**Visit note: battery rail transfer car for a foundry**

The customer moves patterns and cold castings between crane bays, on a level track set flush in the floor. Trucks cross it all day. They want a flat battery car whose operator walks beside it, with a hand control on a lead or with a radio. We expect to build 12 a year to order.

- Payload: 30 t, packed so that it covers at least 2 x 1.5 m. Its centre of gravity lies within 200 mm of the car's middle lengthwise and 100 mm crosswise.
- Deck: at least 3.5 x 1.9 m, no higher than 800 mm above the rail head.
- Outside: at most 5.3 m long and 2.5 m wide, with at least 40 mm clear above the rail head.
- Track: 1435 mm between rail heads, heads 68 mm wide, flange grooves 50 wide and 30 deep. The foundation takes 120 kN a wheel.
- Speed: 20 m/min, and a creep of 5 m/min or less.
- Duty: two hours of loaded driving on a charge. Recharge within ten hours from a 230 V, 16 A socket. The load may stay on and cover the whole deck meanwhile, so venting to IEC 62485-3 matters.
- Safety: if the loaded car touches someone's legs at full speed, it must stop before anything harder reaches them, and push with no more than 250 N. A stop control must be in reach at every corner.
- Breakdown: a dead car must be towable, and the repair bay's 8 t crane must lift it empty.
- Surroundings: indoors, 0 to 40 °C, sand and iron dust everywhere.
- Cost: 45,000 euros to build.

We are an ordinary heavy-equipment builder. We cut, fold, weld, machine, paint and wire. Foundries, forges, moulders, heat treaters, spring makers and electronics shops are within reach, as are the usual trade catalogues.

# The design

## What 30 t does to four wheels

I allow 5.7 t for the car. An even load puts 88 kN on each wheel. With the load off centre by 200 and 100 mm, the worst wheel bears 73.6 x (1 + 200/1400 + 100/750) + 14 = 108 kN. I take a fifth of that, 22 kN, as side thrust on a flange.

At 1% rolling resistance the loaded car needs 3.5 kN to keep moving. Starting at 0.15 m/s² adds 5.4 kN, so the wheels must push with 8.9 kN.

## Four choices that fix the layout

| Question | Chosen | Rejected, and why |
|---|---|---|
| Wheel support | A bearing on each side | Overhung wheel: the weight alone, 108 kN x 105 mm, bends a 100 mm shaft to 116 MPa, against 58 MPa |
| Drive | One motor for two wheels | A motor for each wheel: second reducer, brake and controller, against the cost aim |
| Battery | 24 gel lead-acid cells | Lithium: saves about 300 kg, which hardly matters here, but costs more and needs cell monitoring |
| Touch sensing | Sprung bar at each end | Laser scanner: dust can trip it, and it costs more |

## Getting the deck down to 700 mm

Each rail has a box girder straight above it, so the wheels' load doesn't twist it. The 400 mm wheels reach up into the girders through windows in the wheel pads. Their 440 mm flanges stand 20 deep and 25 wide in the grooves.

The girders are 400 high, with 12 mm webs and 20 mm flanges. I put all 30 t on one line at mid-span: 294 kN x 2.8 m / 4 = 206 kN·m, of which the heavier side takes 57%. The stress stays below 70 MPa, even with the vent holes counted as lost and the deck's help ignored. The sag is about 1 mm.

Six cross beams join the girders. Outriggers carry the deck's edges, and a hollow band closes the outline. Two bolted hatches, 25 mm thick like the deck, open over battery and motor.

## Making a welded frame sit true on rails

Welding pulls the frame, so the wheels must be adjustable. Each bearing housing hangs from its pad on four M20 bolts, with a shim of 0.5 to 6 mm between. Jack screws at both ends of the housing's foot set the wheel square and take the driving force.

Each wheel has two 22218 spherical roller bearings, which accept a bending shaft. The outer one locates the wheel and the inner one floats 2 mm each way. The housing seals' lips face the wheel: they keep dust out and let spent grease go.

## One motor, two wheels, a frame that flexes

A 4 kW, 1500 rpm motor gives 25.5 N·m. Through 94:1 at 85% this is about 2000 N·m on the axle: 10 kN at 20 m/min, against the 8.9 kN needed. Spinning up the armature takes about 1 kN more, but for a start the drive can give twice its rated torque. The driven wheels grip with about 28 kN loaded, at a friction of 0.16.

The reducer hangs between the girders, with an output on both sides. Two short floating shafts with crowned gear couplings lead to the wheels, so frame flex doesn't bend the drive line. If one driven wheel alone grips, it can draw about 3.5 kN·m, and in an emergency stop the brake can put 40 x 94 / 0.85 = 4.4 kN·m on that side. Couplings for 3 kN·m would be overloaded by half, so these are rated for 5. A spring-applied 40 N·m brake sits on the motor. A cable from a handle in the cabinet releases it for towing.

## Stopping before it hurts

The brake gives 40 x 94 / 0.2 = 18.8 kN at the rails. Car, load and armature hold 2.37 kJ at full speed, which takes 126 mm. With 15 mm to trip the switch and 34 mm while relays and brake act, the car stops in 175 mm. The bar stands 250 mm ahead of the rubber buffers, and has 300 mm of stroke before the fixed brackets. A lead of 190 mm would leave only 15 for a worn brake; with 250 the brake can lose a third of its torque, since 126 x 1.5 + 49 = 238 mm. Fully in, the rods' ends clear the bearing housings by 19 mm, so there is little more to gain.

The bar is 2.3 m wide and reaches past the lifting lugs. At 2 m it would miss the outer 100 mm of each side.

Its two springs push with 72 N at rest and 220 N fully in. If the brake fails, two buffers of 1.6 kJ each take the blow, and struts lead it into the frame.

## A battery under a covered deck

The cells hold 252 Ah at 48 V. Steady driving takes 3.5 kN x 0.333 m/s / 0.68 / 48 V = 36 A, so two hours use 72 Ah and leave plenty for starts. The 35 A charger needs 252 x 1.1 / 35 = 7.9 h.

The standard asks for 127 cm² of opening. The load may cover the hatches, so four pipes of 70 mm bore, 154 cm² in all, lead the gas out through the far side. Air enters from below.

The bores end 40 mm under the hatch, and gas could gather above them. A lining of flame-retardant, closed-cell foam under the hatch, ledges 40 mm deep and two steel fillers under the deck take up that room, down to the bores' tops.

## Processes for a dozen cars

| Pieces | Material | Process and what it asks |
|---|---|---|
| Deck, hatches | S355, 25 mm | Plasma-cut; hatch holes drilled |
| Girder webs, flanges | S355 | Laser-cut; bottom flange bent up at its ends |
| Cross beams | S355 hollow section | Sawn; vented for welding |
| Stringers, edge bands | S235 hollow section | Sawn; vented for welding |
| Wheel pads | S355 | Milled loose; drilled from one template in the welded frame |
| Wheels | 42CrMo4 | Sand-cast with 8° draft, machined, hardened; tread and bore ground |
| Wheel shafts | 42CrMo4 | Turned; seats ground |
| Floating shafts | C45 | Turned; seats ground |
| Bearing housings | Ductile iron | Sand-cast; both seats ground in one holding |
| Skirts, trays, pocket | S235 | Laser-cut; most folded |
| Cabinet shell, doors | DC01, 2 mm | Laser-cut, folded, powder-coated |
| Bumper bars | Aluminium 5052-H32 | Laser-cut, folded |
| Bay fillers | S235 flat bar | Sawn |
| Hatch lining | Closed-cell foam | Knife-cut, glued under the battery hatch |

At 48 wheels and 96 housings a year, wooden patterns pay and forging dies don't. Motor, reducer, brake, couplings, bearings, seals, buffers, cells, charger and switchgear are bought.

## Wiring out of harm's way

The cabinet fills the room between one girder and the skirt, behind two gasketed, locking doors. Motor cables pass under the girder in a tray. Conduits lead to a junction box at each end, for stops, bumper switches, lamp and travel limit. A steel grease line runs from each bearing to a nipple at the car's end. The hand control lives in a pocket in the skirt, on 2.5 m of coiled lead. A radio receiver is fitted too, but its transmitter isn't in the model yet.

## Building and servicing it

Weld girders, cross beams, edge and deck; then drill the pads and paint. Hang the wheel units, shim them level and jack them square. Shim the reducer in line and fit the floating shafts. Cabinet, doors and bumpers follow. The battery goes in near the end, and lifts out whole through its hatch.

## Check against the brief

| Target | Verdict |
|---|---|
| 30 t | Girders hold: under 70 MPa, against 345 at yield. With side thrust the wheel shafts see 7,870,000 / 98,200 = 80 MPa; fatigue at their keyed press fits has to be worked out. The whole car to be proved by an overload test |
| Deck 3.5 x 1.9 m, up to 800 high | Met: 3.98 x 2.18 m, 700 |
| Up to 5.3 x 2.5 m | Met: 4.89 m over the bumper screws, 2.30 m over the bumper bars |
| 40 mm clear | 45 under the cabinet's sill, 41 with the thinnest shims and full load; missed if welding tolerance and tread wear take more than the last 1 mm |
| Track and grooves | Met: flange 20 deep, 15 mm total side play |
| 120 kN a wheel | 108 kN if all four wheels bear, to be tested on the track; missed if a twist leaves two to carry the car |
| 20 and 5 m/min | Met: 20 and 4 |
| Two hours a charge | Met by calculation; rolling resistance to be tested |
| Ten-hour recharge | About 8 h from empty at full current; the tapering end of the charge to be tested |
| IEC 62485-3 | Opening met: 154 against 127 cm²; gas under the hatch to be measured |
| Stop before harder contact | In front of the bar 175 of 250 mm, to be tested; missed for anything that stays above 130 mm, which the bar doesn't sense |
| 250 N push | Met as spring force: 220 N; the bar's first knock to be tested |
| Stop at every corner | Four buttons, but 420 mm up, below the 600 that ISO 13850 advises |
| Towable | Met: hand release; the lifting lugs take the pull, 3.5 kN loaded plus the drive's drag |
| 8 t crane | Met: 5.7 t estimated |
| Dust, 0 to 40 °C | Lip seals at the bearings, gaskets at the cabinet doors; to be tested. The closed cabinet's heat at 40 °C has to be worked out |
| 45,000 euros | Not costed; one drive, gel cells and stock sections serve it, but parts and hours must be added up before release |

Weak spots, and what must change:
- The bar senses nothing that stays above 130 mm. It must reach up to the buffers without hiding the lamps, and no longer tip on its rods. A joint that keeps it upright and still lets either end go in alone has to be worked out; whether a push at its top jams the rods has to be tested.
- There is no suspension, so a twisted track overloads two wheels, with about 350 / 2 = 175 kN each. All four wheels need sprung seats; their travel has to be worked out from a survey of the track, must suit the couplings, and raises the deck, since even with the smaller sill below the ground clearance has only 6 mm to spare.
- Gaps of up to 9 mm stay open around the hatch lining and the fillers, above the vent pipes' bores, so gas there must be measured during charging. The far filler also hides the tops of the pipes' seams on the girder, so it must go in after they are welded; the model's order still puts it in before the pipes.
- The cabinet's sill hangs too low. A 60 mm angle instead of 65 lifts it level with the skirts, at 50 mm.
- The stop buttons must move up to 600 mm or more, in boxes on the edge band and clear of the lifting lugs, since the band is welded shut.
- The brake's 4.4 kN·m on one side is more than the reducer's rated 4, so a reducer for 5 must be chosen. The 60 mm floating shafts don't yield: 4,400,000 / 39,500 = 111 MPa of shear at the keyseat, against about 175 for C45; fatigue there is still to be calculated. A coupling's key alone would be pressed with 147,000 / (52 x 4) = 700 MPa, so the hubs' shrink fit has to be worked out to carry most of the torque.

None of these changes is in the model below yet, and all hold up its release.

design.py (build123d, millimetres) builds the pieces and their assembly, and ends with product, the parts list, where each made piece names the folder of its shop programs. Its other words: bodies: what moves as one, the first standing still; joins: how the copies of a body hold; joints: a tree, each at 0 in the pose drawn; stops: copies that meet at the end of a range; couples: gears, screws, belts and cables; rolls: how it runs on the floor; springs: their two ends; cables: drawn only; order: each copy with the way it comes from, and how far; show: about six seconds of the product at work; along: threaded on before the wire is fixed; carries: the load of its use; yearly: how many are made in a year; spec: the ratings, loads, sizes and flows of such a product; drives: what moves each axis; tools: tool points with their payload; unit: two parts of one bought reducer or screw; tolerances: datums, sizes and fits that matter, by piece. Part 1 of 4:

FILE: design.py
"""Battery rail transfer car for 30 t: welded frame, four flanged wheels, one 48 V drive and a flush control cabinet."""

from math import cos, radians, sin, sqrt, tan

from build123d import *

# x runs along the track toward "forward", y away from the cabinet, z up from the rail head.
# The rails lie flush in the floor. The assembly stands on the bottom of their flange grooves, FLANGE_H under the rail head.

# Body
LENGTH, WIDTH, DECK_HEIGHT, CORNER, CLEARANCE = 4000, 2200, 700, 150, 50
DECK_T, DECK_INSET = 25, 12
BAND_H, BAND_W, BAND_T, BAND_R = 150, 75, 6, 12
CORNER_T = 20
LUG_L, LUG_H, LUG_T, LUG_HOLE, LUG_HOLE_AT = 110, 130, 30, 40, 65
SKIRT_T, SKIRT_R, SKIRT_INSET = 6, 10, 10
SKIRT_RETURN_Y, END_SKIRT_W, END_SCREW_Y, END_SCREW_Z = 700, 1540, 735, (75, 285, 495)
OPENING_W, SILL_TOP, SILL_H, SILL_T, SILL_PROUD = 1030, 110, 65, 6, 3
POCKET_X, POCKET_W, POCKET_LIP_Z, POCKET_DEPTH, POCKET_H, POCKET_T = 790, 250, 420, 125, 230, 3
SIGN_T = 2
DATA_PLATE, DATA_PLATE_AT = (410, 278), (-755, 384)
LOAD_SIGN, LOAD_SIGN_Z = (260, 95), 613
WAY_SIGN, WAY_SIGN_AT = (175, 90), (1695, 603)
POCKET_SIGN, POCKET_SIGN_Z, POCKET_SIGN_HOLE = (130, 50), 378, (59, 19)
DOOR_TAG, DOOR_TAG_AT, LEGEND, LEGEND_RISE = (84, 54), (-378, 461), (26, 12), 22
FRAME_TOP = DECK_HEIGHT - DECK_T
SKIRT_TOP = FRAME_TOP - BAND_H
SKIRT_X, SKIRT_Y = LENGTH / 2 - SKIRT_INSET, WIDTH / 2 - SKIRT_INSET
SKIRT_CORNER = CORNER - SKIRT_INSET * (1 - tan(radians(22.5)))
BAND_X, BAND_Y = LENGTH / 2 - BAND_W, WIDTH / 2 - BAND_W
BAND_CUT = CORNER + CORNER_T * sqrt(2)

# Frame
GIRDER_Y, GIRDER_W, GIRDER_H = 750, 220, 400  # over rails of 1435 inner gauge, 38 kg/m
WEB_T, FLANGE_T, FLANGE_W, FLANGE_R, FLANGE_RISE = 12, 20, 240, 40, 14
WEB_END_X, WEB_NOSE_Z = 1805, 485
RIB_T, DIAPHRAGM_H, SNIPE, STIFFENER_AT = 10, 290, 20, 215
BAY, BEAM_W, BEAM_H, BEAM_T, BEAM_R = 700, 100, 300, 10, 20
CABINET_RIB_X, RIB_FOOT_Z, RIB_LEG_W, RIB_KNEE_Z = 600, 70, 45, 250
STRINGER_Y = (-320, 0, 320)
HATCH_OPENING, HATCH_GAP, HATCH_SCREW_X, HATCH_SCREW_PITCH, HATCH_EYE_Y = (640, 1100), 3, 280, 480, 400
WELD_VENT = 8
# Gel cells need 0.05 x 24 x 1.5 A/100 Ah x 252 Ah = 4.5 m3/h of air, or 127 cm2 (IEC 62485-3). Four pipes give 154; air comes in from below.
VENT_D, VENT_T, VENT_HOLE, VENT_X, VENT_OVER = 76, 3, 77, (-210, -70, 70, 210), 8  # the holes take raw tube at its upper limit
LEDGE_W, LEDGE_H, FILLER_W, FILLER_Y = 40, 40, 80, 591  # ledges, fillers and lining reach down to the tops of the vent pipes' bores
PAD_L, PAD_W, PAD_T, PAD_SEAT, PAD_WINDOW = 600, 340, 35, 5, (390, 140)
SHIM_T, JACK_BAR, JACK_GAP, JACK_L = 3, 30, 5, 50
BED_W, BED_T = 360, 25
BAR_L, BAR_W, BAR_T, BAR_PITCH = 170, 50, 20, 120
BEARER, BEARER_T, BEARER_Y = 75, 8, 452
CONDUIT_D, CONDUIT_T, CONDUIT_Y, CONDUIT_Z, CONDUIT_OVER = 34, 2, 930, 460, 20
DUCT, DUCT_Y, DUCT_Z, MAINS_DUCT_AT = (40, 80, 3), (180, 600), 440, (440, 690)
RUN_X, RUN_Y, RUN_Z, RUN_T, RUN_LIP = (-450, 700), (-850, -480), 130, 3, 22
HANGER_X, HANGER_W = 435, 170
BEAM_X = [(k - 2.5) * BAY for k in range(6)]
RIB_X = [*BEAM_X[:2], -CABINET_RIB_X, CABINET_RIB_X, *BEAM_X[4:]]
WEB_IN, WEB_OUT = GIRDER_Y - GIRDER_W / 2, GIRDER_Y + GIRDER_W / 2
GIRDER_BOTTOM, BEAM_BOTTOM = FRAME_TOP - GIRDER_H, FRAME_TOP - BEAM_H
END_FACE = BEAM_X[5] + BEAM_W / 2
CONDUIT_ENDS = (CABINET_RIB_X - CONDUIT_OVER, BEAM_X[5] + CONDUIT_OVER)

# Wheel units. Places along a shaft count outward from the middle of the wheel.
AXLE_X, TREAD_D, FLANGE_D = 1400, 400, 440  # flange as in DIN 15070
TREAD_W, WHEEL_FLANGE_T, HUB_D, HUB_L, RIM_D, WHEEL_WEB, WHEEL_DRAFT, ROOT_R = 100, 25, 170, 130, 320, 50, 8, 5
WEB_HOLE, WEB_PCD, TOOLING_D = 30, 245, 8
SEAT_D, SEAT_PRESS, COLLAR_D = 100, 0.09, 110
BEARING_BORE, BEARING_D, BEARING_W, BEARING_PRESS, FLOAT = 90, 160, 40, 0.02, 2  # spherical roller bearing 22218, seats m6 and H7
JOURNAL_LIMITS = (0.013, 0.035)  # 90 m6 (ISO 286)
NUT_D, NUT_W, NUT_PITCH, RELIEF_W, RELIEF_D, SHAFT_END = 120, 16, 2, 4, 87, 147  # lock nut KM 18, M90 x 2
WASHER_T, WASHER_D, WASHER_TABS_D, TAB_SLOT, TAB_SLOT_AT = 1.75, 108, 126, (12, 4, 40, 4, 0), 52  # tab washer MB 18; its slot, as a keyseat, from the bearing's shoulder
SEAL_D, SEAL_W, SEAL_LEAD, CAP_SEAL = 130, 12, 5, (70, 90, 10)
HOUSING_AT, HOUSING_W, HOUSING_D, HOUSING_WALL, HOUSING_DRAFT = 70, 70, 224, 15, 1.5
FOOT_L, FOOT_W, FOOT_T, FOOT_HEIGHT, FOOT_BOLT_X, FOOT_BOLT_AT, SPOT_D, SPOT_T = 440, 92, 34, 125, (148, 193), 65, 40, 30
CAP_D, CAP_FLANGE, CAP_H, CAP_SPIGOT, CAP_ROOM_D, CAP_ROOM_H, CAP_PCD, CAP_TAP, GREASE_R = 210, 14, 24, 11, 142, 10, 186, 22, 58
CAP_CLEARING = (254, CAP_D + 4)
ELBOW_AT, NIPPLE_Y, NIPPLE_Z, NIPPLE_TAIL = (18, 8), (905, 845), 310, 26
DRIVE_D, DRIVE_SEAT, DRIVE_PRESS, DRIVE_END, DRIVE_GAP = 60, 80, 0.07, 258, 2  # the hubs are shrunk on
WHEEL_KEY, DRIVE_KEY = (28, 16, 110, 10, 6.4), (18, 11, 70, 7, 4.4)  # DIN 6885 A: width, height, length, depth in shaft and hub
COUPLING_D, COUPLING_FLANGE, COUPLING_PCD = 178, 16, 150
AXLE_Z, FLANGE_H = TREAD_D / 2, (FLANGE_D - TREAD_D) / 2
BEARING_AT = HOUSING_AT + HOUSING_WALL
JOURNAL_L = BEARING_W + 1  # its end centres the tab washer
PAD_TOP = AXLE_Z + FOOT_HEIGHT + SHIM_T - PAD_SEAT + PAD_T
SEAT_L = FOOT_L + 2 * JACK_GAP
RING_W = HOUSING_W - HOUSING_WALL - BEARING_W - CAP_SPIGOT - 0.2  # so that the cap seats on its flange
FLANGE_KNEE_X = AXLE_X - PAD_L / 2 - 5 - (PAD_TOP - GIRDER_BOTTOM - FLANGE_T) / tan(radians(FLANGE_RISE))

# Drive
STAGES = [(2.5, 18, 94), (3, 17, 79), (4, 16, 62)]  # module and teeth of pinion and wheel: 94 to 1
GEAR_FACES = [(-85, -45), (-35, 15), (20, 90)]
CASE_W, CASE_R, CASE_WALL, CASE_NOSE, OUTPUT_END = 220, 140, 10, 75, 208
CASE_BOLT_X, CASE_BOLT_Y, CASE_FOOT, CASE_FOOT_T = (-230, 105), 145, (70, 346), 25
MOTOR_AT, MOTOR_D, MOTOR_L, MOTOR_FLANGE, MOTOR_PCD, MOTOR_SPIGOT, MOTOR_SHAFT = 150, 220, 340, 250, 215, 180, 28  # flange IEC FF215
MOTOR_STUDS, MOTOR_BOSS = (110, 150, 190, 230), 120
BRAKE_D, BRAKE_L, BRAKE_PCD, BRAKE_BOX = 165, 70, 145, 20
LEVER_L, LEVER_AT, ADJUSTER_L = 154, 45, 16
CENTRES = [m * (pinion + wheel) / 2 for m, pinion, wheel in STAGES]
GEAR_X = [-sum(CENTRES[k:]) for k in range(4)]
MOTOR_X = AXLE_X + GEAR_X[0]
CASE_TOP = BEAM_BOTTOM - BED_T - SHIM_T
FLOATING_L = GIRDER_Y - DRIVE_END - OUTPUT_END - 4 * DRIVE_GAP

# Battery
CELL, CELL_GRID, CELL_POST_X, CELL_POST_H = (158, 109, 330), (3, 8), 45, 22  # gel traction cell (IEC 60254-2, series E)
POST_TAP, POST_FUSE = 16, (26, 24, 28)
TRAY_INSIDE, TRAY_T, TRAY_R, TRAY_FLOOR, TRAY_H, TRAY_FLANGE, TRAY_BOLT = (478, 876), 4, 5, 130, 350, 72, (180, 488)
TRAY_HOOK_Y, TRAY_HOOK_Z, TRAY_SIDE_H = 330, 358, 395
PLUG_Z, PLUG_L, PLUG_W, PLUG_T, SOCKET_SCREW, SOCKET_PAD = 575, 184, 70, 34, (-46, 17.5), (60, 60)
CHARGER, CHARGER_AT, CHARGER_BOLT = (300, 200, 100), (350, 520), (165, 70)
INLET_AT, INLET_HOLE, INLET_PITCH, EARTH_AT = (450, 400), 58, 60, (580, 450)
CLIP_Y, CLIP_Z, CLIP_DROP, CLIP_D, CLIP_T = (60, -190, -440), 425, 16, 15, 1.5
BEARER_TOP = TRAY_FLOOR + TRAY_H - TRAY_T

# Cabinet
CABINET_W, CABINET_H, CABINET_T, FRONT_T = 1020, 412, 2, 4
DOOR_W, DOOR_H, DOOR_DEPTH, DOOR_T, DOOR_GAP = 480, 406, 20, 2, 4
HINGE_X, HINGE_SET_BACK, HINGE_PITCH, HINGE_L = 492, 6, 260, 68
HANDLE_X, HANDLE_Z, HANDLE_W, HANDLE_L, HANDLE_HEAD = 90, 355, 32, 118, 18
WINDOW, WINDOW_AT, FLAP_T, FLAP_GAP, PANEL_DEPTH = (258, 164), (300, 382), 3, 1.5, 42
FLAP_HINGE_PITCH, FLAP_HINGE_L, FLAP_SCREW, KNOB_AT = 104, 40, (12, 12), (-97, 13)
DISPLAY, DISPLAY_AT, SCREEN = (120, 85), (0, 21), (76, 48)
BUTTON_PITCH, BUTTON_ROW, BUTTON_HOLE, AERIAL_AT, AERIAL_L = 60, -59, 22.5, (-113, 70), 188
BARREL_THREAD, BARREL_L = 18, 42
GASKET_T, GASKET_SQUEEZE, GASKET_W = 6, 2, 14
ACCESS, MULLION_W = (430, 360), 70
CAM_L, CAM_W, CAM_T, CAM_EDGE, CAM_RAMP, SPINDLE_SQUARE = 65, 32, 5, 2, 20, 8
DISPLAY_BODY, DISPLAY_SCREW = (96, 70), (54, 30)
CHASSIS, CHASSIS_AT, CHASSIS_T, CHASSIS_POST, STANDOFF_L = (370, 290), (230, 345), 5, (175, 135), 12
CABINET_BOLT_AT, GLAND_D, GLAND_Z, PENDANT_LEAD = (445, 400), 20, 160, (1010, 380)
RELEASE_AT, RELEASE_BARREL = (930, 170), 24
GLAND_X = {"plus": -380, "field": -235, "minus": -180, "A2": -130, "A1": -80, "brake": 250, "charger": 300}
CABINET_Z = SILL_TOP + CABINET_H / 2
CABINET_BACK = -WEB_OUT - BAR_T
CABINET_FACE = -SKIRT_Y + DOOR_DEPTH + GASKET_T - GASKET_SQUEEZE
CABINET_DEPTH = CABINET_BACK - CABINET_FACE - FRONT_T
DOOR_X = (DOOR_W + DOOR_GAP) / 2
CHASSIS_Y = CABINET_BACK - STANDOFF_L - CHASSIS_T
FLAP_AXIS = (WINDOW[0] - FLAP_GAP) / 2

# Switchgear: places on the two chassis plates, in the car's x and z
STUD_H, BUS_PITCH, BUS_W, BUS_T, POWER_ROW = 70, 65, 22, 3, 440
ISOLATOR_X, FUSE_X, CONTACTOR_X, CONTROLLER_AT, LOGIC_PLUG = -350, -220, -100, (-160, 315), (55, -45)
PILLAR_L, SHROUD_T, ISOLATOR_NECK, ISOLATOR_GRIP = 100, 2, (24, 108), (10, 56, 20)
FUSE_STUD, ISOLATOR_STUD, CONTACTOR_STUD, LUG_BARREL = 35, 30, 20, (40, 7)
RING_BARREL, RING_T = (23, 3), 1
FUSE_SCREWS, ISOLATOR_SCREWS, CONTACTOR_SCREWS = [(-55, 0), (55, 0)], [(0, -40), (0, 40)], [(-20, 38), (20, 38)]
CONTROLLER_SCREWS = [(x, y) for x in (-104, 104) for y in (-50, 50)]
RAIL_L, RAIL_Z, RAIL_SCREW = 340, 420, 160
CONVERTER_X, BREAKER_X, SAFETY_X, CHARGE_X, STRIP_X = 100, 140, 171, 203, 300
BOARD, BOARD_AT, BOARD_HOLE_X, BOARD_HOLE_Y, BOARD_T = (210, 90), (168, 280), (33, 100), 40, 1.6
BOARD_PLUGS = {"supply": (-87, 37), "commands": (-57.5, 37), "warning": (82, 37), "controller": (55, -37), "brake": (87, -37)}
RADIO_AT, RADIO_SCREW = (340, 280), 52

# Ends
STOP_Z, GUARD_D, GUARD_H, GUARD_T = 420, 72, 44, 2.5
BRACKET_Y, BRACKET_W, BRACKET_Z, BRACKET_T, BRACKET_BOLT_Y, BRACKET_BOLT_Z = 880, 118, (CLEARANCE, 265), 12, 38, (85, 245)
ARM_L, ARM_Z, ARM_ROOT, ARM_TIP, ARM_T = 138, 176, 50, 20, 20
BUMPER_H, BUMPER_LIP, BUMPER_T, BUMPER_L, ROD_Z = 80, 50, 3, 2300, 105
TONGUE_Y, TONGUE_W = 800, 80
# From 20 m/min the loaded car stops in 175: 15 to trip, 34 while relays and brake fall in, and 126 with 18.8 kN on 35.7 t and the armature.
# The bar stands 250 ahead of the buffers, and they 50 ahead of the arms
BUMPER_LEAD, BUFFER_STROKE = 250, 50
ROD_D, ROD_TAP, SPIGOT_D, BAR_HOLE, BAR_SLOT, BAR_FLOAT, BAR_WASHER = 20, 20, 12, 13.5, 76, 4, (8.4, 24, 2)
BOSS_D, BOSS_L, BUSH_D, BUSH_L, BUSH_PRESS, BUSH_SUNK, STOP_COLLAR = 40, 180, 28, 30, 0.04, 1, (60, 12)  # for ball bushes KH 2030
SPRING_D, SPRING_WIRE, SPRING_COILS, SPRING_FREE, SPRING_SEAT = 26, 2, 48, 580, (21, 37, 3)  # 36 N each at rest and 110 pressed in
BUFFER_D, BUFFER_L, BUFFER_BASE_T, BUFFER_BOLT, BUFFER_PAD_T = 125, 100, 8, 58, 20
TAB_L, TAB_W, TAB_Z = 190, 44, 150
LAMP_AT, BOX_SCREW, LIMIT_Y, LIMIT_BOLT_Z, LIMIT_Z, LIMIT_W, LIMIT_T = (350, 430), (60, 65), 130, (520, 580), 110, 60, 8
LEAD_CLIP_D, LEAD_CLIP_Z = 9, 280
BRACKET_FACE = SKIRT_X + BRACKET_T
ARM_X = BRACKET_FACE + ARM_L
STROKE = BUMPER_LEAD + BUFFER_STROKE
BUMPER_X = ARM_X + STROKE
SPRING_L = BUMPER_X - BUMPER_T - BRACKET_FACE - SPRING_SEAT[2]
ROD_L = BUMPER_X - BRACKET_FACE + BOSS_L
TARGET_X = BRACKET_FACE - BOSS_L - STOP_COLLAR[1] / 2
BUFFER_Y, BUFFER_X = STRINGER_Y[-1], ARM_X + BUFFER_STROKE - BUFFER_L
STRUT_L, POST_L = BAND_X - END_FACE, BUFFER_X - BUFFER_PAD_T - LENGTH / 2
BAND_Z = FRAME_TOP - BAND_H / 2
VENT_L = WIDTH / 2 - WEB_IN + VENT_OVER
VENT_Z = BAND_Z - (VENT_HOLE - VENT_D) / 2  # the pipes are welded as they lie in their holes

ON_FACE = (Align.CENTER, Align.CENTER, Align.MIN)
UNDER_FACE = (Align.CENTER, Align.CENTER, Align.MAX)
SIDES = (-1, 1)
PX, NX, PY, NY, PZ, NZ = (1, 0, 0), (-1, 0, 0), (0, 1, 0), (0, -1, 0), (0, 0, 1), (0, 0, -1)


# Sketches and patterns that several pieces share

def corners(x, y):
    return [(i * x, j * y) for i in SIDES for j in SIDES]


def circle_of(count, diameter, start=0):
    return [(diameter / 2 * cos(radians(start + 360 * k / count)), diameter / 2 * sin(radians(start + 360 * k / count))) for k in range(count)]


def half_section(points):
    """The section of a round piece about z, from (diameter, z) corners."""
    with BuildSketch(Plane.XZ) as section:
        Polygon(*[(d / 2, z) for d, z in points], align=None)
    return section.sketch


def folded(points, thickness, radius, plane=Plane.XY):
    """The section of a folded sheet. The points follow its outer face and turn left at every bend."""
    line = [Vector(*p) for p in points]
    normals = [(b - a).normalized().rotate(Axis.Z, 90) for a, b in zip(line, line[1:])]
    inner = [p + (m + n) * (thickness / (1 + m.dot(n))) for p, m, n in zip(line, normals[:1] + normals, normals + normals[-1:])]
    with BuildSketch(plane) as section:
        with BuildLine():
            FilletPolyline(*line, radius=radius + thickness)
            FilletPolyline(*inner, radius=radius)
            Line(line[0], inner[0])
            Line(line[-1], inner[-1])
        make_face()
    return section.sketch


def pan(width, height, depth, thickness):
    """A sheet on z = 0 with four flanges folded up, which meet corner to corner for a weld."""
    with BuildPart() as sheet:
        for plane, span, run in ((Plane.XZ, width, height), (Plane.YZ, height, width)):
            outline = [(-span / 2, depth), (-span / 2, 0), (span / 2, 0), (span / 2, depth)]
            extrude(folded(outline, thickness, thickness, plane), run / 2 - 2 * thickness, both=True)
            with BuildSketch(plane) as flanges:
                with Locations(*[(s * (span - thickness) / 2, depth / 2 + 1.5 * thickness) for s in SIDES]):
                    Rectangle(thickness, depth - 3 * thickness)
            extrude(flanges.sketch, run / 2 - thickness - 0.2, both=True)
    return sheet.part


def hollow_section(width, height, wall, radius):
    with BuildSketch() as section:
        RectangleRounded(width, height, radius)
        RectangleRounded(width - 2 * wall, height - 2 * wall, radius - wall, mode=Mode.SUBTRACT)
    return section.sketch


def angle_section(leg, wall):
    with BuildSketch() as section:
        Polygon((0, 0), (leg, 0), (leg, wall), (wall, wall), (wall, leg), (0, leg), align=None)
    return section.sketch


def keyseat(diameter, z, key):
    """A closed keyseat on a shaft's +x side, from its floor outward."""
    with BuildSketch(Plane.YZ.offset(diameter / 2 - key[3])) as seat:
        with Locations((0, z)):
            SlotOverall(key[2], key[0], rotation=90)
    return seat.sketch


def keyed_bore(diameter, key):
    with BuildSketch() as bore:
        Circle(diameter / 2)
        Rectangle(diameter / 2 + key[4], key[0], align=(Align.MIN, Align.CENTER))
    return bore.sketch


def facing(origin, out):
    """A frame on an upright face: z points out of it and y up."""
    return Location(Plane(origin, x_dir=Vector(0, 0, 1).cross(Vector(out)), z_dir=out))


def front(x, y, z):
    return facing((x, y, z), (0, -1, 0))


def on(place, points, z=0):
    return [place * Pos(x, y, z) for x, y in points]


FLIP = Rot(0, 180, 0)
TUBE_VENT = Location((-BAND_W / 2, 0, 0), (0, -90, 0))
HATCH_SCREWS = [(s * HATCH_SCREW_X, k * HATCH_SCREW_PITCH) for s in SIDES for k in (-1, 0, 1)]
HATCH_EYES = [(0, s * HATCH_EYE_Y) for s in SIDES]
JACK_SCREWS = [(0, s * (HOUSING_AT + FOOT_W / 2)) for s in SIDES]
BUFFER_BOLTS = corners(BUFFER_BOLT, BUFFER_BOLT)
CAP_SCREWS = circle_of(4, CAP_PCD, 45)
FOOT_BOLTS = [s * x for s in SIDES for x in FOOT_BOLT_X]
WEB_HOLES = circle_of(8, WEB_PCD, 22.5)
PAD_TOOLING = corners(PAD_L / 2 - 20, PAD_W / 2 - 20)
FOOT_TOOLING = [(s * sum(FOOT_BOLT_X) / 2, FOOT_HEIGHT - FOOT_T / 2 + 2) for s in SIDES]
CASE_BOLTS = [(x, s * CASE_BOLT_Y) for x in CASE_BOLT_X for s in SIDES]
BRACKET_BOLTS = [(s * BRACKET_BOLT_Y, z) for s in SIDES for z in BRACKET_BOLT_Z]
BUTTONS = [((k - 1.5) * BUTTON_PITCH, BUTTON_ROW) for k in range(4)]
HINGE_SCREW_Z, KNUCKLE_SCREW, HANDLE_SCREW_Y = HINGE_L / 2 - 5, 6, (-24, -84)
STOP_PLACES = [facing((e * (SKIRT_X - SKIRT_CORNER / 2), s * (SKIRT_Y - SKIRT_CORNER / 2), STOP_Z), (e, s, 0)) for e, s in corners(1, 1)]


# Frame

def make_deck():
    x, y, cut = LENGTH / 2 - DECK_INSET, WIDTH / 2 - DECK_INSET, CORNER - 2 * DECK_INSET
    with BuildPart() as deck:
        with BuildSketch() as plan:
            Rectangle(2 * x, 2 * y)
            chamfer(plan.vertices(), cut)
            with Locations((0, 0), (BAY, 0)):  # over battery and motor
                RectangleRounded(*HATCH_OPENING, 20, mode=Mode.SUBTRACT)
        extrude(amount=DECK_T)
    return deck.part


def make_hatch():
    with BuildPart() as hatch:
        with BuildSketch():
            RectangleRounded(HATCH_OPENING[0] - 2 * HATCH_GAP, HATCH_OPENING[1] - 2 * HATCH_GAP, 20 - HATCH_GAP)
        extrude(amount=DECK_T)
        with Locations(*on(Pos(0, 0, DECK_T), HATCH_SCREWS)):
            CounterSinkHole(13.5 / 2, 27 / 2, counter_sink_angle=90)
        with Locations(*HATCH_EYES):  # M16 for lifting eyes, plugged in use
            Hole(16 / 2)
    return hatch.part


def make_ledge():
    with BuildPart() as ledge:
        Box(LEDGE_W, HATCH_OPENING[1], LEDGE_H, align=UNDER_FACE)
        with Locations(*[(0, k * HATCH_SCREW_PITCH) for k in (-1, 0, 1)]):
            Hole(12 / 2)
    return ledge.part


def make_bay_filler():
    """Keeps gas from gathering above the vent pipes' bores, where the deck runs on past the battery hatch."""
    with BuildPart() as filler:
        Box(BAY - BEAM_W, FILLER_W, LEDGE_H, align=UNDER_FACE)
    return filler.part


def make_hatch_lining():
    """Flame-retardant, closed-cell foam that fills the room between the ledges under the battery hatch."""
    with BuildPart() as lining:
        Box(2 * (HATCH_SCREW_X - HATCH_GAP) - LEDGE_W, HATCH_OPENING[1] - 2 * HATCH_GAP, LEDGE_H, align=UNDER_FACE)
    return lining.part


def make_girder_web():
    half = [(FLANGE_KNEE_X, GIRDER_BOTTOM + FLANGE_T), (AXLE_X - PAD_L / 2 - 5, PAD_TOP), (WEB_END_X, PAD_TOP), (WEB_END_X, WEB_NOSE_Z), (BAND_X, SKIRT_TOP), (BAND_X, FRAME_TOP)]
    with BuildPart() as web:
        with BuildSketch() as side:
            Polygon(*half, *[(-x, z) for x, z in reversed(half)], align=None)
            fillet(side.vertices().group_by(Axis.Y)[0], FLANGE_R)
            fillet([v for v in side.vertices() if abs(v.Y - WEB_NOSE_Z) < 0.1], 20)
        extrude(amount=WEB_T)
    return web.part


def make_vent_web():
    """A web of the far girder; the welded pipes make up for its holes."""
    with BuildPart() as web:
        add(make_girder_web())
        with Locations(*[(x, BAND_Z) for x in VENT_X]):
            Hole(VENT_HOLE / 2)
    return web.part


def make_vent_pipe():
    """Leads the gas of charging from the top of the battery bay out at the side, where no load can cover it."""
    with BuildPart() as pipe:
        Cylinder(VENT_D / 2, VENT_L, align=UNDER_FACE)
        Hole(VENT_D / 2 - VENT_T)
    return pipe.part


def make_top_flange():
    with BuildPart() as flange:
        Box(2 * BAND_X, GIRDER_W - 2 * WEB_T, FLANGE_T, align=ON_FACE)
    return flange.part


def make_bottom_flange():
    """Bent up at both ends to meet the wheel pads."""
    knee = FLANGE_KNEE_X + FLANGE_T * tan(radians(FLANGE_RISE / 2))
    end = AXLE_X - PAD_L / 2
    rise = (end - knee) * tan(radians(FLANGE_RISE))
    with BuildPart() as flange:
        extrude(folded([(-end, rise), (-knee, 0), (knee, 0), (end, rise)], FLANGE_T, FLANGE_R, Plane.XZ), FLANGE_W / 2, both=True)
    return flange.part


def cross_plate(height):
    """A plate across a girder's inside, with its corners sniped for the long welds."""
    with BuildPart() as plate:
        with BuildSketch() as outline:
            Rectangle(GIRDER_W - 2 * WEB_T, height, align=(Align.CENTER, Align.MAX))
            chamfer(outline.vertices().group_by(Axis.Y)[-1], SNIPE)
        extrude(amount=RIB_T)
    return plate.part


def make_diaphragm():
    """Stops short of the flange that is in tension."""
    return cross_plate(DIAPHRAGM_H)


def make_stiffener():
    """Stands on the wheel pad, and takes the side force of the wheel's flange."""
    return cross_plate(FRAME_TOP - FLANGE_T - PAD_TOP)


def make_wheel_pad():
    """Both housings of a wheel sit on shims in one milled seat."""
    with BuildPart() as pad:
        with BuildSketch():
            RectangleRounded(PAD_L, PAD_W, 10)
            RectangleRounded(*PAD_WINDOW, 10, mode=Mode.SUBTRACT)
        extrude(amount=PAD_T)
        with Locations((0, 0, PAD_T)):
            Box(SEAT_L, PAD_W, PAD_SEAT, align=UNDER_FACE, mode=Mode.SUBTRACT)
        with Locations(*[(x, s * (HOUSING_AT + FOOT_BOLT_AT)) for x in FOOT_BOLTS for s in SIDES]):
            Hole(20 / 2)
        with Locations(*PAD_TOOLING):
            Hole(TOOLING_D / 2)
    return pad.part


def make_jack_bar():
    """Its screws set the wheel square to the track, and take the driving force."""
    with BuildPart() as bar:
        Box(JACK_BAR, PAD_W, JACK_BAR, align=ON_FACE)
        with Locations(*JACK_SCREWS):
            Hole(12 / 2)
    return bar.part


def make_housing_shim():
    """Slid in from the side, and chosen from 0.5 to 6 thick so that all four wheels bear."""
    with BuildPart() as shim:
        with BuildSketch():
            RectangleRounded(FOOT_L, FOOT_W, 3)
            with Locations(*[(x, -FOOT_W / 2) for x in FOOT_BOLTS]):
                SlotCenterToCenter(2 * FOOT_BOLT_AT, 22, rotation=90, mode=Mode.SUBTRACT)
        extrude(amount=SHIM_T)
    return shim.part


def make_reducer_shim():
    """Chosen from 0.5 to 6 thick to bring the reducer's output in line with the wheel shafts."""
    with BuildPart() as shim:
        with BuildSketch():
            RectangleRounded(*CASE_FOOT, 3)
        extrude(amount=SHIM_T)
        with GridLocations(1, 2 * CASE_BOLT_Y, 1, 2):
            Hole(22 / 2)
    return shim.part


def beam(holes):
    """A cross beam along z; holes are (diameter, along, height) in its +x wall."""
    with BuildPart() as tube:
        extrude(hollow_section(BEAM_W, BEAM_H, BEAM_T, BEAM_R), WEB_IN, both=True)
        for d, along, height in holes:
            with Locations(Location((BEAM_W / 2, height - BEAM_BOTTOM - BEAM_H / 2, -along), (0, 90, 0))):
                Hole(d / 2, BEAM_T + 1)
    return tube.part


def make_cross_beam():
    return beam([(WELD_VENT, 0, BEAM_BOTTOM + 40)])  # vent for welding


def make_charger_beam():
    return beam([(8, CHARGER_AT[0] + y, CHARGER_AT[1] + z) for y, z in corners(*CHARGER_BOLT)] + [(8, *EARTH_AT)] + [(6, y, CLIP_Z) for y in CLIP_Y])


def make_end_beam():
    return beam([(6, s * BOX_SCREW[0], DUCT_Z + BOX_SCREW[1]) for s in SIDES] + [(8, LIMIT_Y, z) for z in LIMIT_BOLT_Z])


def band_tube(length):
    with BuildPart() as tube:
        extrude(hollow_section(BAND_W, BAND_H, BAND_T, BAND_R), length / 2, both=True)
        with Locations(TUBE_VENT):
            Hole(WELD_VENT / 2, BAND_T + 1)
    return tube.part


def make_stringer():
    return band_tube(BAY - BEAM_W)


def make_buffer_strut():
    """Leads a buffer's blow from the band into the end beam, in line with a stringer."""
    return band_tube(STRUT_L)


def make_buffer_post():
    return band_tube(POST_L)


def make_buffer_pad():
    with BuildPart() as pad:
        with BuildSketch():
            RectangleRounded(BAND_H, BAND_H, 6)
        extrude(amount=BUFFER_PAD_T)
        with Locations(*BUFFER_BOLTS):
            Hole(12 / 2)
    return pad.part


def make_outrigger():
    """Carries the deck's edge; its leg steadies the skirt."""
    skirt = SKIRT_Y - SKIRT_T
    with BuildPart() as rib:
        with BuildSketch():
            Polygon((WEB_OUT, FRAME_TOP), (WEB_OUT, PAD_TOP + 10), (skirt - RIB_LEG_W, RIB_KNEE_Z), (skirt - RIB_LEG_W, RIB_FOOT_Z), (skirt, RIB_FOOT_Z),
                    (skirt, SKIRT_TOP), (BAND_Y, SKIRT_TOP), (BAND_Y, FRAME_TOP), align=None)
        extrude(amount=RIB_T)
        with Locations((CONDUIT_Y, CONDUIT_Z)):
            Hole((CONDUIT_D + 0.4) / 2)
        with Locations(PENDANT_LEAD):
            Hole(20 / 2)
    return rib.part


def band(span):
    """A length of the edge band along z, with its outer face toward +x and both ends mitred."""
    half = span / 2 - BAND_CUT
    with BuildPart() as tube:
        extrude(hollow_section(BAND_W, BAND_H, BAND_T, BAND_R), half + BAND_W, both=True)
        for s in SIDES:
            split(bisect_by=Plane((BAND_W / 2, 0, s * half), z_dir=(1, 0, s)), keep=Keep.BOTTOM)
        with Locations(TUBE_VENT):
            Hole(WELD_VENT / 2, BAND_T + 1)
    return tube.part


def make_side_band():
    return band(LENGTH)


def make_far_band():
    with BuildPart() as tube:
        add(band(LENGTH))
        with Locations(*[Location((0, 0, x), (0, 90, 0)) for x in VENT_X]):
            Hole(VENT_HOLE / 2)
    return tube.part


def make_end_band():
    return band(WIDTH)


def make_corner_plate():
    half = CORNER / sqrt(2)
    with BuildPart() as plate:
        with BuildSketch(Plane.XZ):
            Polygon((-half, 0), (-half - CORNER_T, -CORNER_T), (half + CORNER_T, -CORNER_T), (half, 0), align=None)
        extrude(amount=BAND_H / 2, both=True)
    return plate.part


def make_lifting_lug():
    with BuildPart() as lug:
        with BuildSketch():
            with BuildLine():
                Polyline((LUG_L - LUG_H / 2, LUG_H / 2), (0, LUG_H / 2), (0, -LUG_H / 2), (LUG_L - LUG_H / 2, -LUG_H / 2))
                ThreePointArc((LUG_L - LUG_H / 2, -LUG_H / 2), (LUG_L, 0), (LUG_L - LUG_H / 2, LUG_H / 2))
            make_face()
        extrude(amount=LUG_T)
        with Locations((LUG_HOLE_AT, 0)):  # for the pin of a bow shackle
            Hole(LUG_HOLE / 2)
    return lug.part


def make_drive_bed():
    with BuildPart() as bed:
        with BuildSketch():
            RectangleRounded(BAY + BEAM_W - 2 * BEAM_R, BED_W, 15)
        extrude(amount=BED_T)
        with Locations(*CASE_BOLTS):
            Hole(20 / 2)
    return bed.part


def make_mounting_bar():
    with BuildPart() as bar:
        Box(BAR_L, BAR_W, BAR_T, align=ON_FACE)
        with GridLocations(BAR_PITCH, 1, 2, 1):
            Hole(10 / 2)
    return bar.part


def make_socket_pad():
    with BuildPart() as pad:
        Box(*SOCKET_PAD, BAR_T, align=ON_FACE)
        with GridLocations(1, 2 * SOCKET_SCREW[1], 1, 2):
            Hole(6 / 2)
    return pad.part


def make_battery_bearer():
    with BuildPart() as bearer:
        extrude(angle_section(BEARER, BEARER_T), (BAY - BEAM_W) / 2, both=True)
        with Locations(*[Location((TRAY_BOLT[1] - BEARER_Y, 0, s * TRAY_BOLT[0]), (90, 0, 0)) for s in SIDES]):
            Hole(13.5 / 2)
    return bearer.part


def make_conduit():
    with BuildPart() as tube:
        with BuildSketch():
            Circle(CONDUIT_D / 2)
            Circle(CONDUIT_D / 2 - CONDUIT_T, mode=Mode.SUBTRACT)
        extrude(amount=CONDUIT_ENDS[1] - CONDUIT_ENDS[0])
    return tube.part


def make_cable_duct():
    with BuildPart() as tube:
        extrude(hollow_section(*DUCT, 2 * DUCT[2]), (DUCT_Y[1] - DUCT_Y[0]) / 2, both=True)
    return tube.part


def make_cable_tray():
    half = (RUN_Y[1] - RUN_Y[0]) / 2
    with BuildPart() as tray:
        extrude(folded([(-half, RUN_LIP), (-half, 0), (half, 0), (half, RUN_LIP)], RUN_T, RUN_T, Plane.YZ), (RUN_X[1] - RUN_X[0]) / 2, both=True)
        with BuildSketch():
            with GridLocations(150, 110, 7, 3):  # for cable ties
                SlotOverall(30, 8)
        extrude(amount=RUN_T, mode=Mode.SUBTRACT)
    return tray.part


def make_tray_hanger():
    with BuildPart() as hanger:
        Box(HANGER_W, GIRDER_BOTTOM - RUN_Z - RUN_T, SKIRT_T, align=(Align.CENTER, Align.MIN, Align.MIN))
    return hanger.part


# Skirts and signs

def skirt(side, ends, start=None):
    """The skirt of one side in the car's own coordinates, folded round the corner at each of its ends."""
    corner = [(SKIRT_X - SKIRT_CORNER, SKIRT_Y), (SKIRT_X, SKIRT_Y - SKIRT_CORNER), (SKIRT_X, SKIRT_RETURN_Y)]
    line = []
    for end in SIDES:
        line += [(end * x, side * y) for x, y in corner[::end]] if end in ends else [(start, side * SKIRT_Y)]
    with BuildPart() as plate:
        extrude(folded(line[::-side], SKIRT_T, SKIRT_R, Plane.XY.offset(CLEARANCE)), SKIRT_TOP - CLEARANCE, dir=(0, 0, 1))
        for end in ends:
            with Locations(STOP_PLACES[corners(1, 1).index((end, side))]):
                Hole(BUTTON_HOLE / 2, SKIRT_T + 1)
            for d, centre, holes in ((11, BRACKET_Y, BRACKET_BOLTS), (BOSS_D + 12, BRACKET_Y, [(0, ROD_Z)]), (6, END_SCREW_Y, [(0, z) for z in END_SCREW_Z]),
                                     *[(10.5, y, [(0, NIPPLE_Z)]) for y in NIPPLE_Y]):
                with Locations(*on(facing((end * SKIRT_X, side * centre, 0), (end, 0, 0)), holes)):
                    Hole(d / 2, SKIRT_T + 1)
    return plate.part


def make_left_skirt():
    return skirt(-1, [-1], -OPENING_W / 2)


def make_right_skirt():
    with BuildPart() as plate:
        add(skirt(-1, [1], OPENING_W / 2))
        with Locations((POCKET_X, -SKIRT_Y, POCKET_LIP_Z)):
            Box(POCKET_W, 4 * SKIRT_T, BAND_H, align=ON_FACE, mode=Mode.SUBTRACT)
    return plate.part


def make_far_skirt():
    with BuildPart() as plate:
        add(skirt(1, SIDES))
        inlet = facing((INLET_AT[0], SKIRT_Y, INLET_AT[1]), (0, 1, 0))
        with Locations(inlet):
            Hole(INLET_HOLE / 2, SKIRT_T + 1)
        with Locations(*on(inlet, corners(INLET_PITCH / 2, INLET_PITCH / 2))):
            Hole(5 / 2, SKIRT_T + 1)
    return plate.part


def make_end_skirt():
    with BuildPart() as plate:
        with BuildSketch():
            with Locations((0, (SKIRT_TOP + CLEARANCE - 3) / 2)):
                RectangleRounded(END_SKIRT_W, SKIRT_TOP - CLEARANCE - 3, 5)
            with GridLocations(1, 30, 1, 5) as rows:  # cooling air for motor and charger
                slots = [(x, 200 + p.position.Y) for p in rows.locations for x in (-420, -140, 140, 420)]
            with Locations(*slots):
                SlotOverall(200, 10, mode=Mode.SUBTRACT)
        extrude(amount=SKIRT_T)
        with Locations(*[(s * END_SCREW_Y, z) for s in SIDES for z in END_SCREW_Z]):
            Hole(7 / 2)
        with Locations(LAMP_AT):
            Hole(BUTTON_HOLE / 2)
    return plate.part


def make_sill():
    with BuildPart() as sill:
        extrude(angle_section(SILL_H, SILL_T), OPENING_W / 2, both=True)
    return sill.part


def make_pendant_pocket():
    with BuildPart() as pocket:
        add(pan(POCKET_W + 2 * POCKET_T, POCKET_H, POCKET_DEPTH, POCKET_T))
        lead = (-POCKET_W / 2, PENDANT_LEAD[1] - SKIRT_TOP + POCKET_H / 2, POCKET_DEPTH - SKIRT_Y + SKIRT_T + PENDANT_LEAD[0])
        with Locations(Location(lead, (0, 90, 0))):
            Hole(20 / 2, POCKET_T + 1)
    return pocket.part


def sign(size):
    with BuildPart() as plate:
        with BuildSketch():
            RectangleRounded(*size, 2)
        extrude(amount=SIGN_T)
    return plate.part


def make_data_plate():
    return sign(DATA_PLATE)


def make_load_sign():
    return sign(LOAD_SIGN)


def make_direction_sign():
    return sign(WAY_SIGN)


def make_pocket_sign():
    with BuildPart() as plate:
        add(sign(POCKET_SIGN))
        with Locations(*corners(*POCKET_SIGN_HOLE)):
            Hole(4 / 2)
    return plate.part


def make_door_tag():
    return sign(DOOR_TAG)


def make_legend_plate():
    return sign(LEGEND)


# Wheel units

RIM_FACE = WHEEL_FLANGE_T + TREAD_W - HUB_L / 2
GAUGE_FACE = WHEEL_FLANGE_T - HUB_L / 2


def wheel_recess(side, depth):
    """The cast hollow between hub and rim on one side of the web."""
    lean = (depth - WHEEL_WEB / 2) * tan(radians(WHEEL_DRAFT))
    with BuildSketch(Plane.XZ) as recess:
        Polygon((HUB_D / 2 + 5, side * WHEEL_WEB / 2), (RIM_D / 2 - 5, side * WHEEL_WEB / 2), (RIM_D / 2 - 5 + lean, side * depth), (HUB_D / 2 + 5 - lean, side * depth), align=None)
        fillet([v for v in recess.vertices() if abs(v.Y) < depth - 1], 15)
    return recess.sketch


def make_wheel():
    with BuildPart() as wheel:
        with BuildSketch(Plane.XZ) as section:
            Polygon((0, -HUB_L / 2), (FLANGE_D / 2, -HUB_L / 2), (FLANGE_D / 2 - 1, GAUGE_FACE - 10), (FLANGE_D / 2 - 8, GAUGE_FACE), (TREAD_D / 2, GAUGE_FACE), (TREAD_D / 2, RIM_FACE - 3),
                    (TREAD_D / 2 - 3, RIM_FACE), (RIM_D / 2 - 20, RIM_FACE), (RIM_D / 2 - 20, HUB_L / 2), (0, HUB_L / 2), align=None)
            fillet(section.vertices().sort_by_distance((TREAD_D / 2, GAUGE_FACE, 0))[0], ROOT_R)
        revolve(axis=Axis.Z)
        for side in SIDES:
            revolve(wheel_recess(side, HUB_L), Axis.Z, mode=Mode.SUBTRACT)
        Hole(SEAT_D / 2)
        chamfer([e for e in wheel.edges().filter_by(GeomType.CIRCLE) if abs(e.radius - SEAT_D / 2) < 0.01], 2)
        extrude(keyed_bore(SEAT_D, WHEEL_KEY), HUB_L, both=True, mode=Mode.SUBTRACT)
        with Locations(*WEB_HOLES):  # for slings and the puller
            Hole(WEB_HOLE / 2)
    return wheel.part


def bearing_end(shoulder):
    """Bearing seat, relief and lock nut thread of one shaft end, as (diameter, distance from the wheel's middle)."""
    seat, relief = BEARING_BORE + BEARING_PRESS, shoulder + JOURNAL_L
    return [(seat, relief), (RELIEF_D, relief), (RELIEF_D, relief + RELIEF_W), (BEARING_BORE, relief + RELIEF_W), (BEARING_BORE, SHAFT_END - 1.5), (RELIEF_D, SHAFT_END)]


def shaft_profile(driven):
    """A wheel shaft from its inner end outward."""
    seat, journal, land, drive = SEAT_D + SEAT_PRESS, BEARING_BORE + BEARING_PRESS, CAP_SEAL[0], DRIVE_D + DRIVE_PRESS
    collar, step = BEARING_AT + FLOAT, DRIVE_END - DRIVE_SEAT
    stub = [(land, SHAFT_END), (land, step - 2), (land - 2, step), (drive, step), (drive, DRIVE_END - 1), (drive - 2, DRIVE_END)] if driven else []
    inner = [(COLLAR_D, HUB_L / 2), (COLLAR_D, collar - SEAL_LEAD), (COLLAR_D - SEAL_LEAD, collar), (journal, collar), *bearing_end(collar), *stub]
    outer = [(seat, -HUB_L / 2), (seat, HUB_L / 2 - 5), (seat - 2, HUB_L / 2 - 1), (journal, HUB_L / 2 - 1), *bearing_end(BEARING_AT)]
    return [(d, -z) for d, z in reversed(inner)] + outer


TAB_SLOTS = [BEARING_AT + TAB_SLOT_AT, -BEARING_AT - FLOAT - TAB_SLOT_AT]


def wheel_shaft(driven):
    profile = shaft_profile(driven)
    with BuildPart() as shaft:
        revolve(half_section([(0, profile[0][1]), *profile, (0, SHAFT_END)]), Axis.Z)
        extrude(keyseat(SEAT_D, 0, WHEEL_KEY), WHEEL_KEY[1], mode=Mode.SUBTRACT)
        for z in TAB_SLOTS:
            extrude(keyseat(BEARING_BORE, z, TAB_SLOT), 2 * TAB_SLOT[1], mode=Mode.SUBTRACT)
        if driven:
            extrude(keyseat(DRIVE_D, DRIVE_SEAT / 2 - DRIVE_END, DRIVE_KEY), DRIVE_KEY[1], mode=Mode.SUBTRACT)
    return shaft.part


def make_idle_shaft():
    return wheel_shaft(False)


def make_driven_shaft():
    return wheel_shaft(True)


def floating_profile():
    seat, end = DRIVE_D + DRIVE_PRESS, FLOATING_L / 2
    half = [(CAP_SEAL[0], end - DRIVE_SEAT - 1), (CAP_SEAL[0] - 2, end - DRIVE_SEAT), (seat, end - DRIVE_SEAT), (seat, end - 1), (seat - 2, end)]
    return [(d, -z) for d, z in reversed(half)] + half


def make_floating_shaft():
    with BuildPart() as shaft:
        revolve(half_section([(0, -FLOATING_L / 2), *floating_profile(), (0, FLOATING_L / 2)]), Axis.Z)
        for s in SIDES:
            extrude(keyseat(DRIVE_D, s * (FLOATING_L - DRIVE_SEAT) / 2, DRIVE_KEY), DRIVE_KEY[1], mode=Mode.SUBTRACT)
    return shaft.part


def housing_casting(stock=0):
    """The housing's body as cast, drafted from its wheel side; stock is added on the faces that are machined."""
    under, lean = FOOT_HEIGHT - FOOT_T, tan(radians(HOUSING_DRAFT))
    with BuildPart() as casting:
        for top, is_foot in ((HOUSING_W + stock, False), (FOOT_W, True)):
            for z in (-stock, top):
                with BuildSketch(Plane.XY.offset(z)) as outline:
                    spare = stock + lean * (FOOT_W - z) * bool(stock)
                    with Locations((0, under + lean * z)):
                        Rectangle(FOOT_L + 2 * spare, FOOT_T - lean * z + spare, align=(Align.CENTER, Align.MIN))
                    if not is_foot:
                        Circle(HOUSING_D / 2 - lean * z)
                        Rectangle(HOUSING_D - 2 * lean * z, under + 10, align=(Align.CENTER, Align.MIN))
                        fillet([v for v in outline.vertices() if abs(v.Y - under) < 5 and abs(v.X) < HOUSING_D / 2 + 1], 12 + lean * z)
            loft(ruled=True)
    return casting.part


def make_bearing_housing():
    with BuildPart() as housing:
        add(housing_casting())
        revolve(half_section([(0, 0), (SEAL_D + 2, 0), (SEAL_D, 1), (SEAL_D, HOUSING_WALL), (BEARING_D, HOUSING_WALL), (BEARING_D, HOUSING_W - 1), (BEARING_D + 2, HOUSING_W), (0, HOUSING_W)]), Axis.Z, mode=Mode.SUBTRACT)
        with BuildSketch(Plane.XY.offset(HOUSING_W)):  # room for the cap under the foot
            RectangleRounded(*CAP_CLEARING, 20)
        extrude(amount=FOOT_W, mode=Mode.SUBTRACT)
        with Locations(*on(Pos(0, 0, HOUSING_W), CAP_SCREWS)):
            Hole(10 / 2, CAP_TAP)
            Hole(8.5 / 2, CAP_TAP + 6)
        with Locations(*[Location((x, FOOT_HEIGHT - SPOT_T, FOOT_BOLT_AT), (90, 0, 0)) for x in FOOT_BOLTS]):
            Hole(22 / 2, SPOT_T + 1)
            Cylinder(SPOT_D / 2, 20, align=ON_FACE, mode=Mode.SUBTRACT)
        with Locations(*FOOT_TOOLING):
            Hole(TOOLING_D / 2)
    return housing.part


CAP_OUTSIDE = [(BEARING_D - 2.1, -CAP_SPIGOT), (BEARING_D - 0.1, 1 - CAP_SPIGOT), (BEARING_D - 0.1, 0), (CAP_D, 0), (CAP_D, CAP_FLANGE - 1), (CAP_D - 2, CAP_FLANGE),
               (BEARING_D, CAP_FLANGE), (BEARING_D, CAP_H - 3), (BEARING_D - 6, CAP_H)]
CAP_SEAL_BORE = [(CAP_SEAL[1] + 2, CAP_H), (CAP_SEAL[1], CAP_H - 1), (CAP_SEAL[1], CAP_H - CAP_SEAL[2]), (CAP_SEAL[0] + 4, CAP_H - CAP_SEAL[2]), (CAP_SEAL[0] + 4, CAP_ROOM_H)]


def bearing_cap(middle):
    with BuildPart() as cap:
        revolve(half_section([*CAP_OUTSIDE, *middle, (CAP_ROOM_D, CAP_ROOM_H), (CAP_ROOM_D, -CAP_SPIGOT)]), Axis.Z)
        with Locations(*CAP_SCREWS):
            Hole(11 / 2)
        with Locations((GREASE_R, 0)):  # M8 for the grease line
            Hole(8 / 2)
    return cap.part


def make_blind_cap():
    return bearing_cap([(0, CAP_H), (0, CAP_ROOM_H)])


def make_through_cap():
    return bearing_cap(CAP_SEAL_BORE)


SPACER_L = BEARING_AT - HUB_L / 2
SPACER_BORE, RING_D, RING_BORE = BEARING_BORE + 0.1, BEARING_D - 0.3, BEARING_D - 14


def make_wheel_spacer():
    """Clamps the hub, and is the land of the outer seal."""
    with BuildPart() as spacer:
        revolve(half_section([(SPACER_BORE, 0), (COLLAR_D, 0), (COLLAR_D, SPACER_L - SEAL_LEAD), (COLLAR_D - SEAL_LEAD, SPACER_L), (SPACER_BORE, SPACER_L)]), Axis.Z)
    return spacer.part


def make_locating_ring():
    """Fills the outer housing, so that its bearing locates the wheel while the inner one floats."""
    with BuildPart() as ring:
        revolve(half_section([(RING_BORE, 0), (RING_D, 0), (RING_D, RING_W), (RING_BORE, RING_W)]), Axis.Z)
    return ring.part

def make_bearing_outer_ring():
    with BuildPart() as ring:
        with BuildSketch(Plane.XZ):
            with BuildLine():
                Polyline((70, 0), (BEARING_D / 2 - 2, 0), (BEARING_D / 2, 2), (BEARING_D / 2, BEARING_W - 2), (BEARING_D / 2 - 2, BEARING_W), (70, BEARING_W))
                ThreePointArc((70, BEARING_W), (73, BEARING_W / 2), (70, 0))
            make_face()
        revolve(axis=Axis.Z)
    return ring.part


def make_bearing_inner_ring():
    """With its two rows of rollers, each drawn as one band."""
    row = [(106, 0), (106, 3), (141.2, 3), (144.4, 10), (145.7, 18), (112, 18)]
    with BuildPart() as ring:
        half = [(BEARING_BORE, 2), (BEARING_BORE + 4, 0), *row]
        revolve(half_section(half + [(d, BEARING_W - z) for d, z in reversed(half)]), Axis.Z)
    return ring.part


def make_lock_nut():
    with BuildPart() as nut:
        revolve(half_section([(BEARING_BORE, 0), (NUT_D - 12, 0), (NUT_D, 4), (NUT_D, NUT_W), (BEARING_BORE, NUT_W)]), Axis.Z)
        with PolarLocations(NUT_D / 2, 4):
            Box(8, 10, 2 * NUT_W, mode=Mode.SUBTRACT)
    return nut.part


def make_tab_washer():
    """Its inner tab lies in the shaft's slot, and one outer tab is bent into a slot of the nut."""
    with BuildPart() as washer:
        with BuildSketch():
            Circle(WASHER_D / 2)
            with Locations(*PolarLocations(WASHER_D / 2, 17).locations[1:]):
                Rectangle(WASHER_TABS_D - WASHER_D, 9.5)
            with Locations((WASHER_D / 2, 0)):
                Rectangle(8, 9.5)
            Circle(BEARING_BORE / 2 + 0.1, mode=Mode.SUBTRACT)
            with Locations((BEARING_BORE / 2, 0)):
                Rectangle(7, 10)
        extrude(amount=WASHER_T)
        with Locations((WASHER_D / 2 + 4, 0)):
            Box(WASHER_T, 9.5, 8, align=(Align.MAX, Align.CENTER, Align.MIN))
    return washer.part


def lip_seal(bore, outside, width):
    with BuildPart() as seal:
        revolve(half_section([(outside, 0), (outside, width), (outside - 4, width), (outside - 4, 2), (bore + 7, 2), (bore + 6, width - 2), (bore, width - 2), (bore, width - 4), (bore + 3, 0)]), Axis.Z)
    return seal.part


def make_housing_seal():
    """Its lip faces the wheel: it keeps dust out, and lifts to let spent grease go."""
    return lip_seal(COLLAR_D, SEAL_D, SEAL_W)


def make_cap_seal():
    return lip_seal(*CAP_SEAL)


def make_grease_elbow():
    with BuildPart() as elbow:
        Box(12, 12, ELBOW_AT[1] + 5, align=ON_FACE)
        Cylinder(8 / 2, 7, align=UNDER_FACE)
        with Locations(Location((0, 0, ELBOW_AT[1]), (0, 90, 0))):
            Cylinder(5, ELBOW_AT[0], align=ON_FACE)
    return elbow.part


def make_grease_nipple():
    """Stands in the skirt at the car's end; its tail takes the line to one bearing."""
    with BuildPart() as nipple:
        revolve(half_section([(0, -NIPPLE_TAIL), (8, -NIPPLE_TAIL), (8, -16), (10, -16), (10, 0), (4.5, 6), (4.5, 9), (6.5, 11), (4.5, 14), (0, 14)]), Axis.Z)
        extrude(hexagon(14), 5)
    return nipple.part


def parallel_key(key):
    with BuildPart() as bar:
        extrude(keyseat(2 * key[3], 0, key), key[1])
    return bar.part


def make_wheel_key():
    return parallel_key(WHEEL_KEY)


def make_drive_key():
    return parallel_key(DRIVE_KEY)


def coupling_half(body):
    with BuildPart() as half:
        revolve(half_section([(0, 0), (COUPLING_D, 0), (COUPLING_D, COUPLING_FLANGE), *body, (0, DRIVE_SEAT + DRIVE_GAP)]), Axis.Z)
        extrude(keyed_bore(DRIVE_D, DRIVE_KEY), DRIVE_SEAT + DRIVE_GAP, mode=Mode.SUBTRACT)
        with Locations(*circle_of(6, COUPLING_PCD)):
            Hole(10.2 / 2)
    return half.part


def make_geared_half():
    return coupling_half([(100, COUPLING_FLANGE), (100, DRIVE_SEAT - 12), (96, DRIVE_SEAT - 6), (88, DRIVE_SEAT - 6), (88, DRIVE_SEAT + DRIVE_GAP)])


def make_rigid_half():
    return coupling_half([(92, COUPLING_FLANGE), (88, DRIVE_SEAT + DRIVE_GAP)])


# Reducer, motor and brake are bought. z runs along their shafts toward the motor.

GEAR_SHAFT_D = [44, 44, 48, 70]


def make_reducer_case():
    top = CASE_TOP - AXLE_Z
    with BuildPart() as case:
        for wall, mode in ((0, Mode.ADD), (CASE_WALL, Mode.SUBTRACT)):
            with BuildSketch():
                with Locations((GEAR_X[1] / 2, 0)):
                    SlotCenterToCenter(-GEAR_X[1], 2 * (CASE_R - wall))
                with Locations(((GEAR_X[0] + GEAR_X[1]) / 2, 0)):
                    SlotCenterToCenter(CENTRES[0], 2 * (CASE_NOSE - wall))
            extrude(amount=CASE_W / 2 - wall, both=True, mode=mode)
            if mode == Mode.ADD:
                with Locations(((GEAR_X[0] - CASE_NOSE + CASE_R) / 2, 0)):  # split flange
                    Box(CASE_R + CASE_NOSE - GEAR_X[0] + 36, 28, CASE_W + 16)
                for x, d in zip(GEAR_X, GEAR_SHAFT_D):  # bearing covers
                    with Locations((x, 0)):
                        Cylinder(d / 2 + 32, CASE_W + 24)
                with Locations(*[(x, 0) for x in GEAR_X[1:]]):  # ribs
                    Box(12, 2 * CASE_R - 20, CASE_W + 14)
                with Locations(*[(x, top - CASE_FOOT_T / 2) for x in CASE_BOLT_X]):  # feet
                    Box(CASE_FOOT[0], CASE_FOOT_T, CASE_FOOT[1])
                with Locations((CASE_BOLT_X[1], top - 45)):
                    Box(CASE_FOOT[0], 50, CASE_W)
                with Locations(Location((GEAR_X[0] + 20, CASE_NOSE - 2, 0), (-90, 0, 0)), Location((GEAR_X[1] - 90, -CASE_R + 36, 0), (90, -40, 0))):  # filler and drain
                    Cylinder(12, 18, align=ON_FACE)
                with Locations((GEAR_X[0], 0, MOTOR_AT)):  # motor bell
                    Cylinder(MOTOR_FLANGE / 2, 18, align=UNDER_FACE)
                    Cylinder(CASE_NOSE, MOTOR_AT - CASE_W / 2, align=UNDER_FACE)
        for x, d in zip(GEAR_X, GEAR_SHAFT_D):
            with Locations((x, 0)):
                Hole(d / 2 + 0.05, CASE_W / 2 + 5 if x else CASE_W)
        with Locations((GEAR_X[0], 0, MOTOR_AT)):
            Hole(MOTOR_SPIGOT / 2, 5)
            Hole(GEAR_SHAFT_D[0] / 2 + 0.05, MOTOR_AT - CASE_W / 2)
        with Locations(*on(Pos(GEAR_X[0], 0, MOTOR_AT), circle_of(4, MOTOR_PCD, 45))):
            Hole(12 / 2, 18)
        with Locations(*[Location((x, top, y), (90, 0, 0)) for x, y in CASE_BOLTS]):
            Hole(22 / 2, CASE_FOOT_T)
    return case.part


def gear_shaft(k):
    """Shaft k of the reducer, with the wheel of the stage before and the pinion of the next as pitch cylinders."""
    with BuildPart() as shaft:
        Cylinder(GEAR_SHAFT_D[k] / 2, CASE_W + 9.8)
        for stage, teeth in ((k - 1, 2), (k, 1)):
            if 0 <= stage < len(STAGES):
                with Locations((0, 0, -sum(GEAR_FACES[stage]) / 2)):
                    Cylinder(STAGES[stage][0] * STAGES[stage][teeth] / 2 - 0.2, GEAR_FACES[stage][1] - GEAR_FACES[stage][0])
    return shaft.part


def make_reducer_input():
    with BuildPart() as shaft:
        add(gear_shaft(0))
        Cylinder(GEAR_SHAFT_D[0] / 2, MOTOR_AT - 6, align=ON_FACE)
        with Locations((0, 0, CASE_W / 2 - CASE_WALL - 0.1)):  # bearing shoulder
            Cylinder(GEAR_SHAFT_D[0] / 2 + 6, 10, align=UNDER_FACE)
        with BuildSketch(Plane.XY.offset(MOTOR_AT - 62)):
            add(keyed_bore(MOTOR_SHAFT, (8, 7, 50, 4, 3.3)))
        extrude(amount=62, mode=Mode.SUBTRACT)
    return shaft.part


def make_reducer_second_shaft():
    return gear_shaft(1)
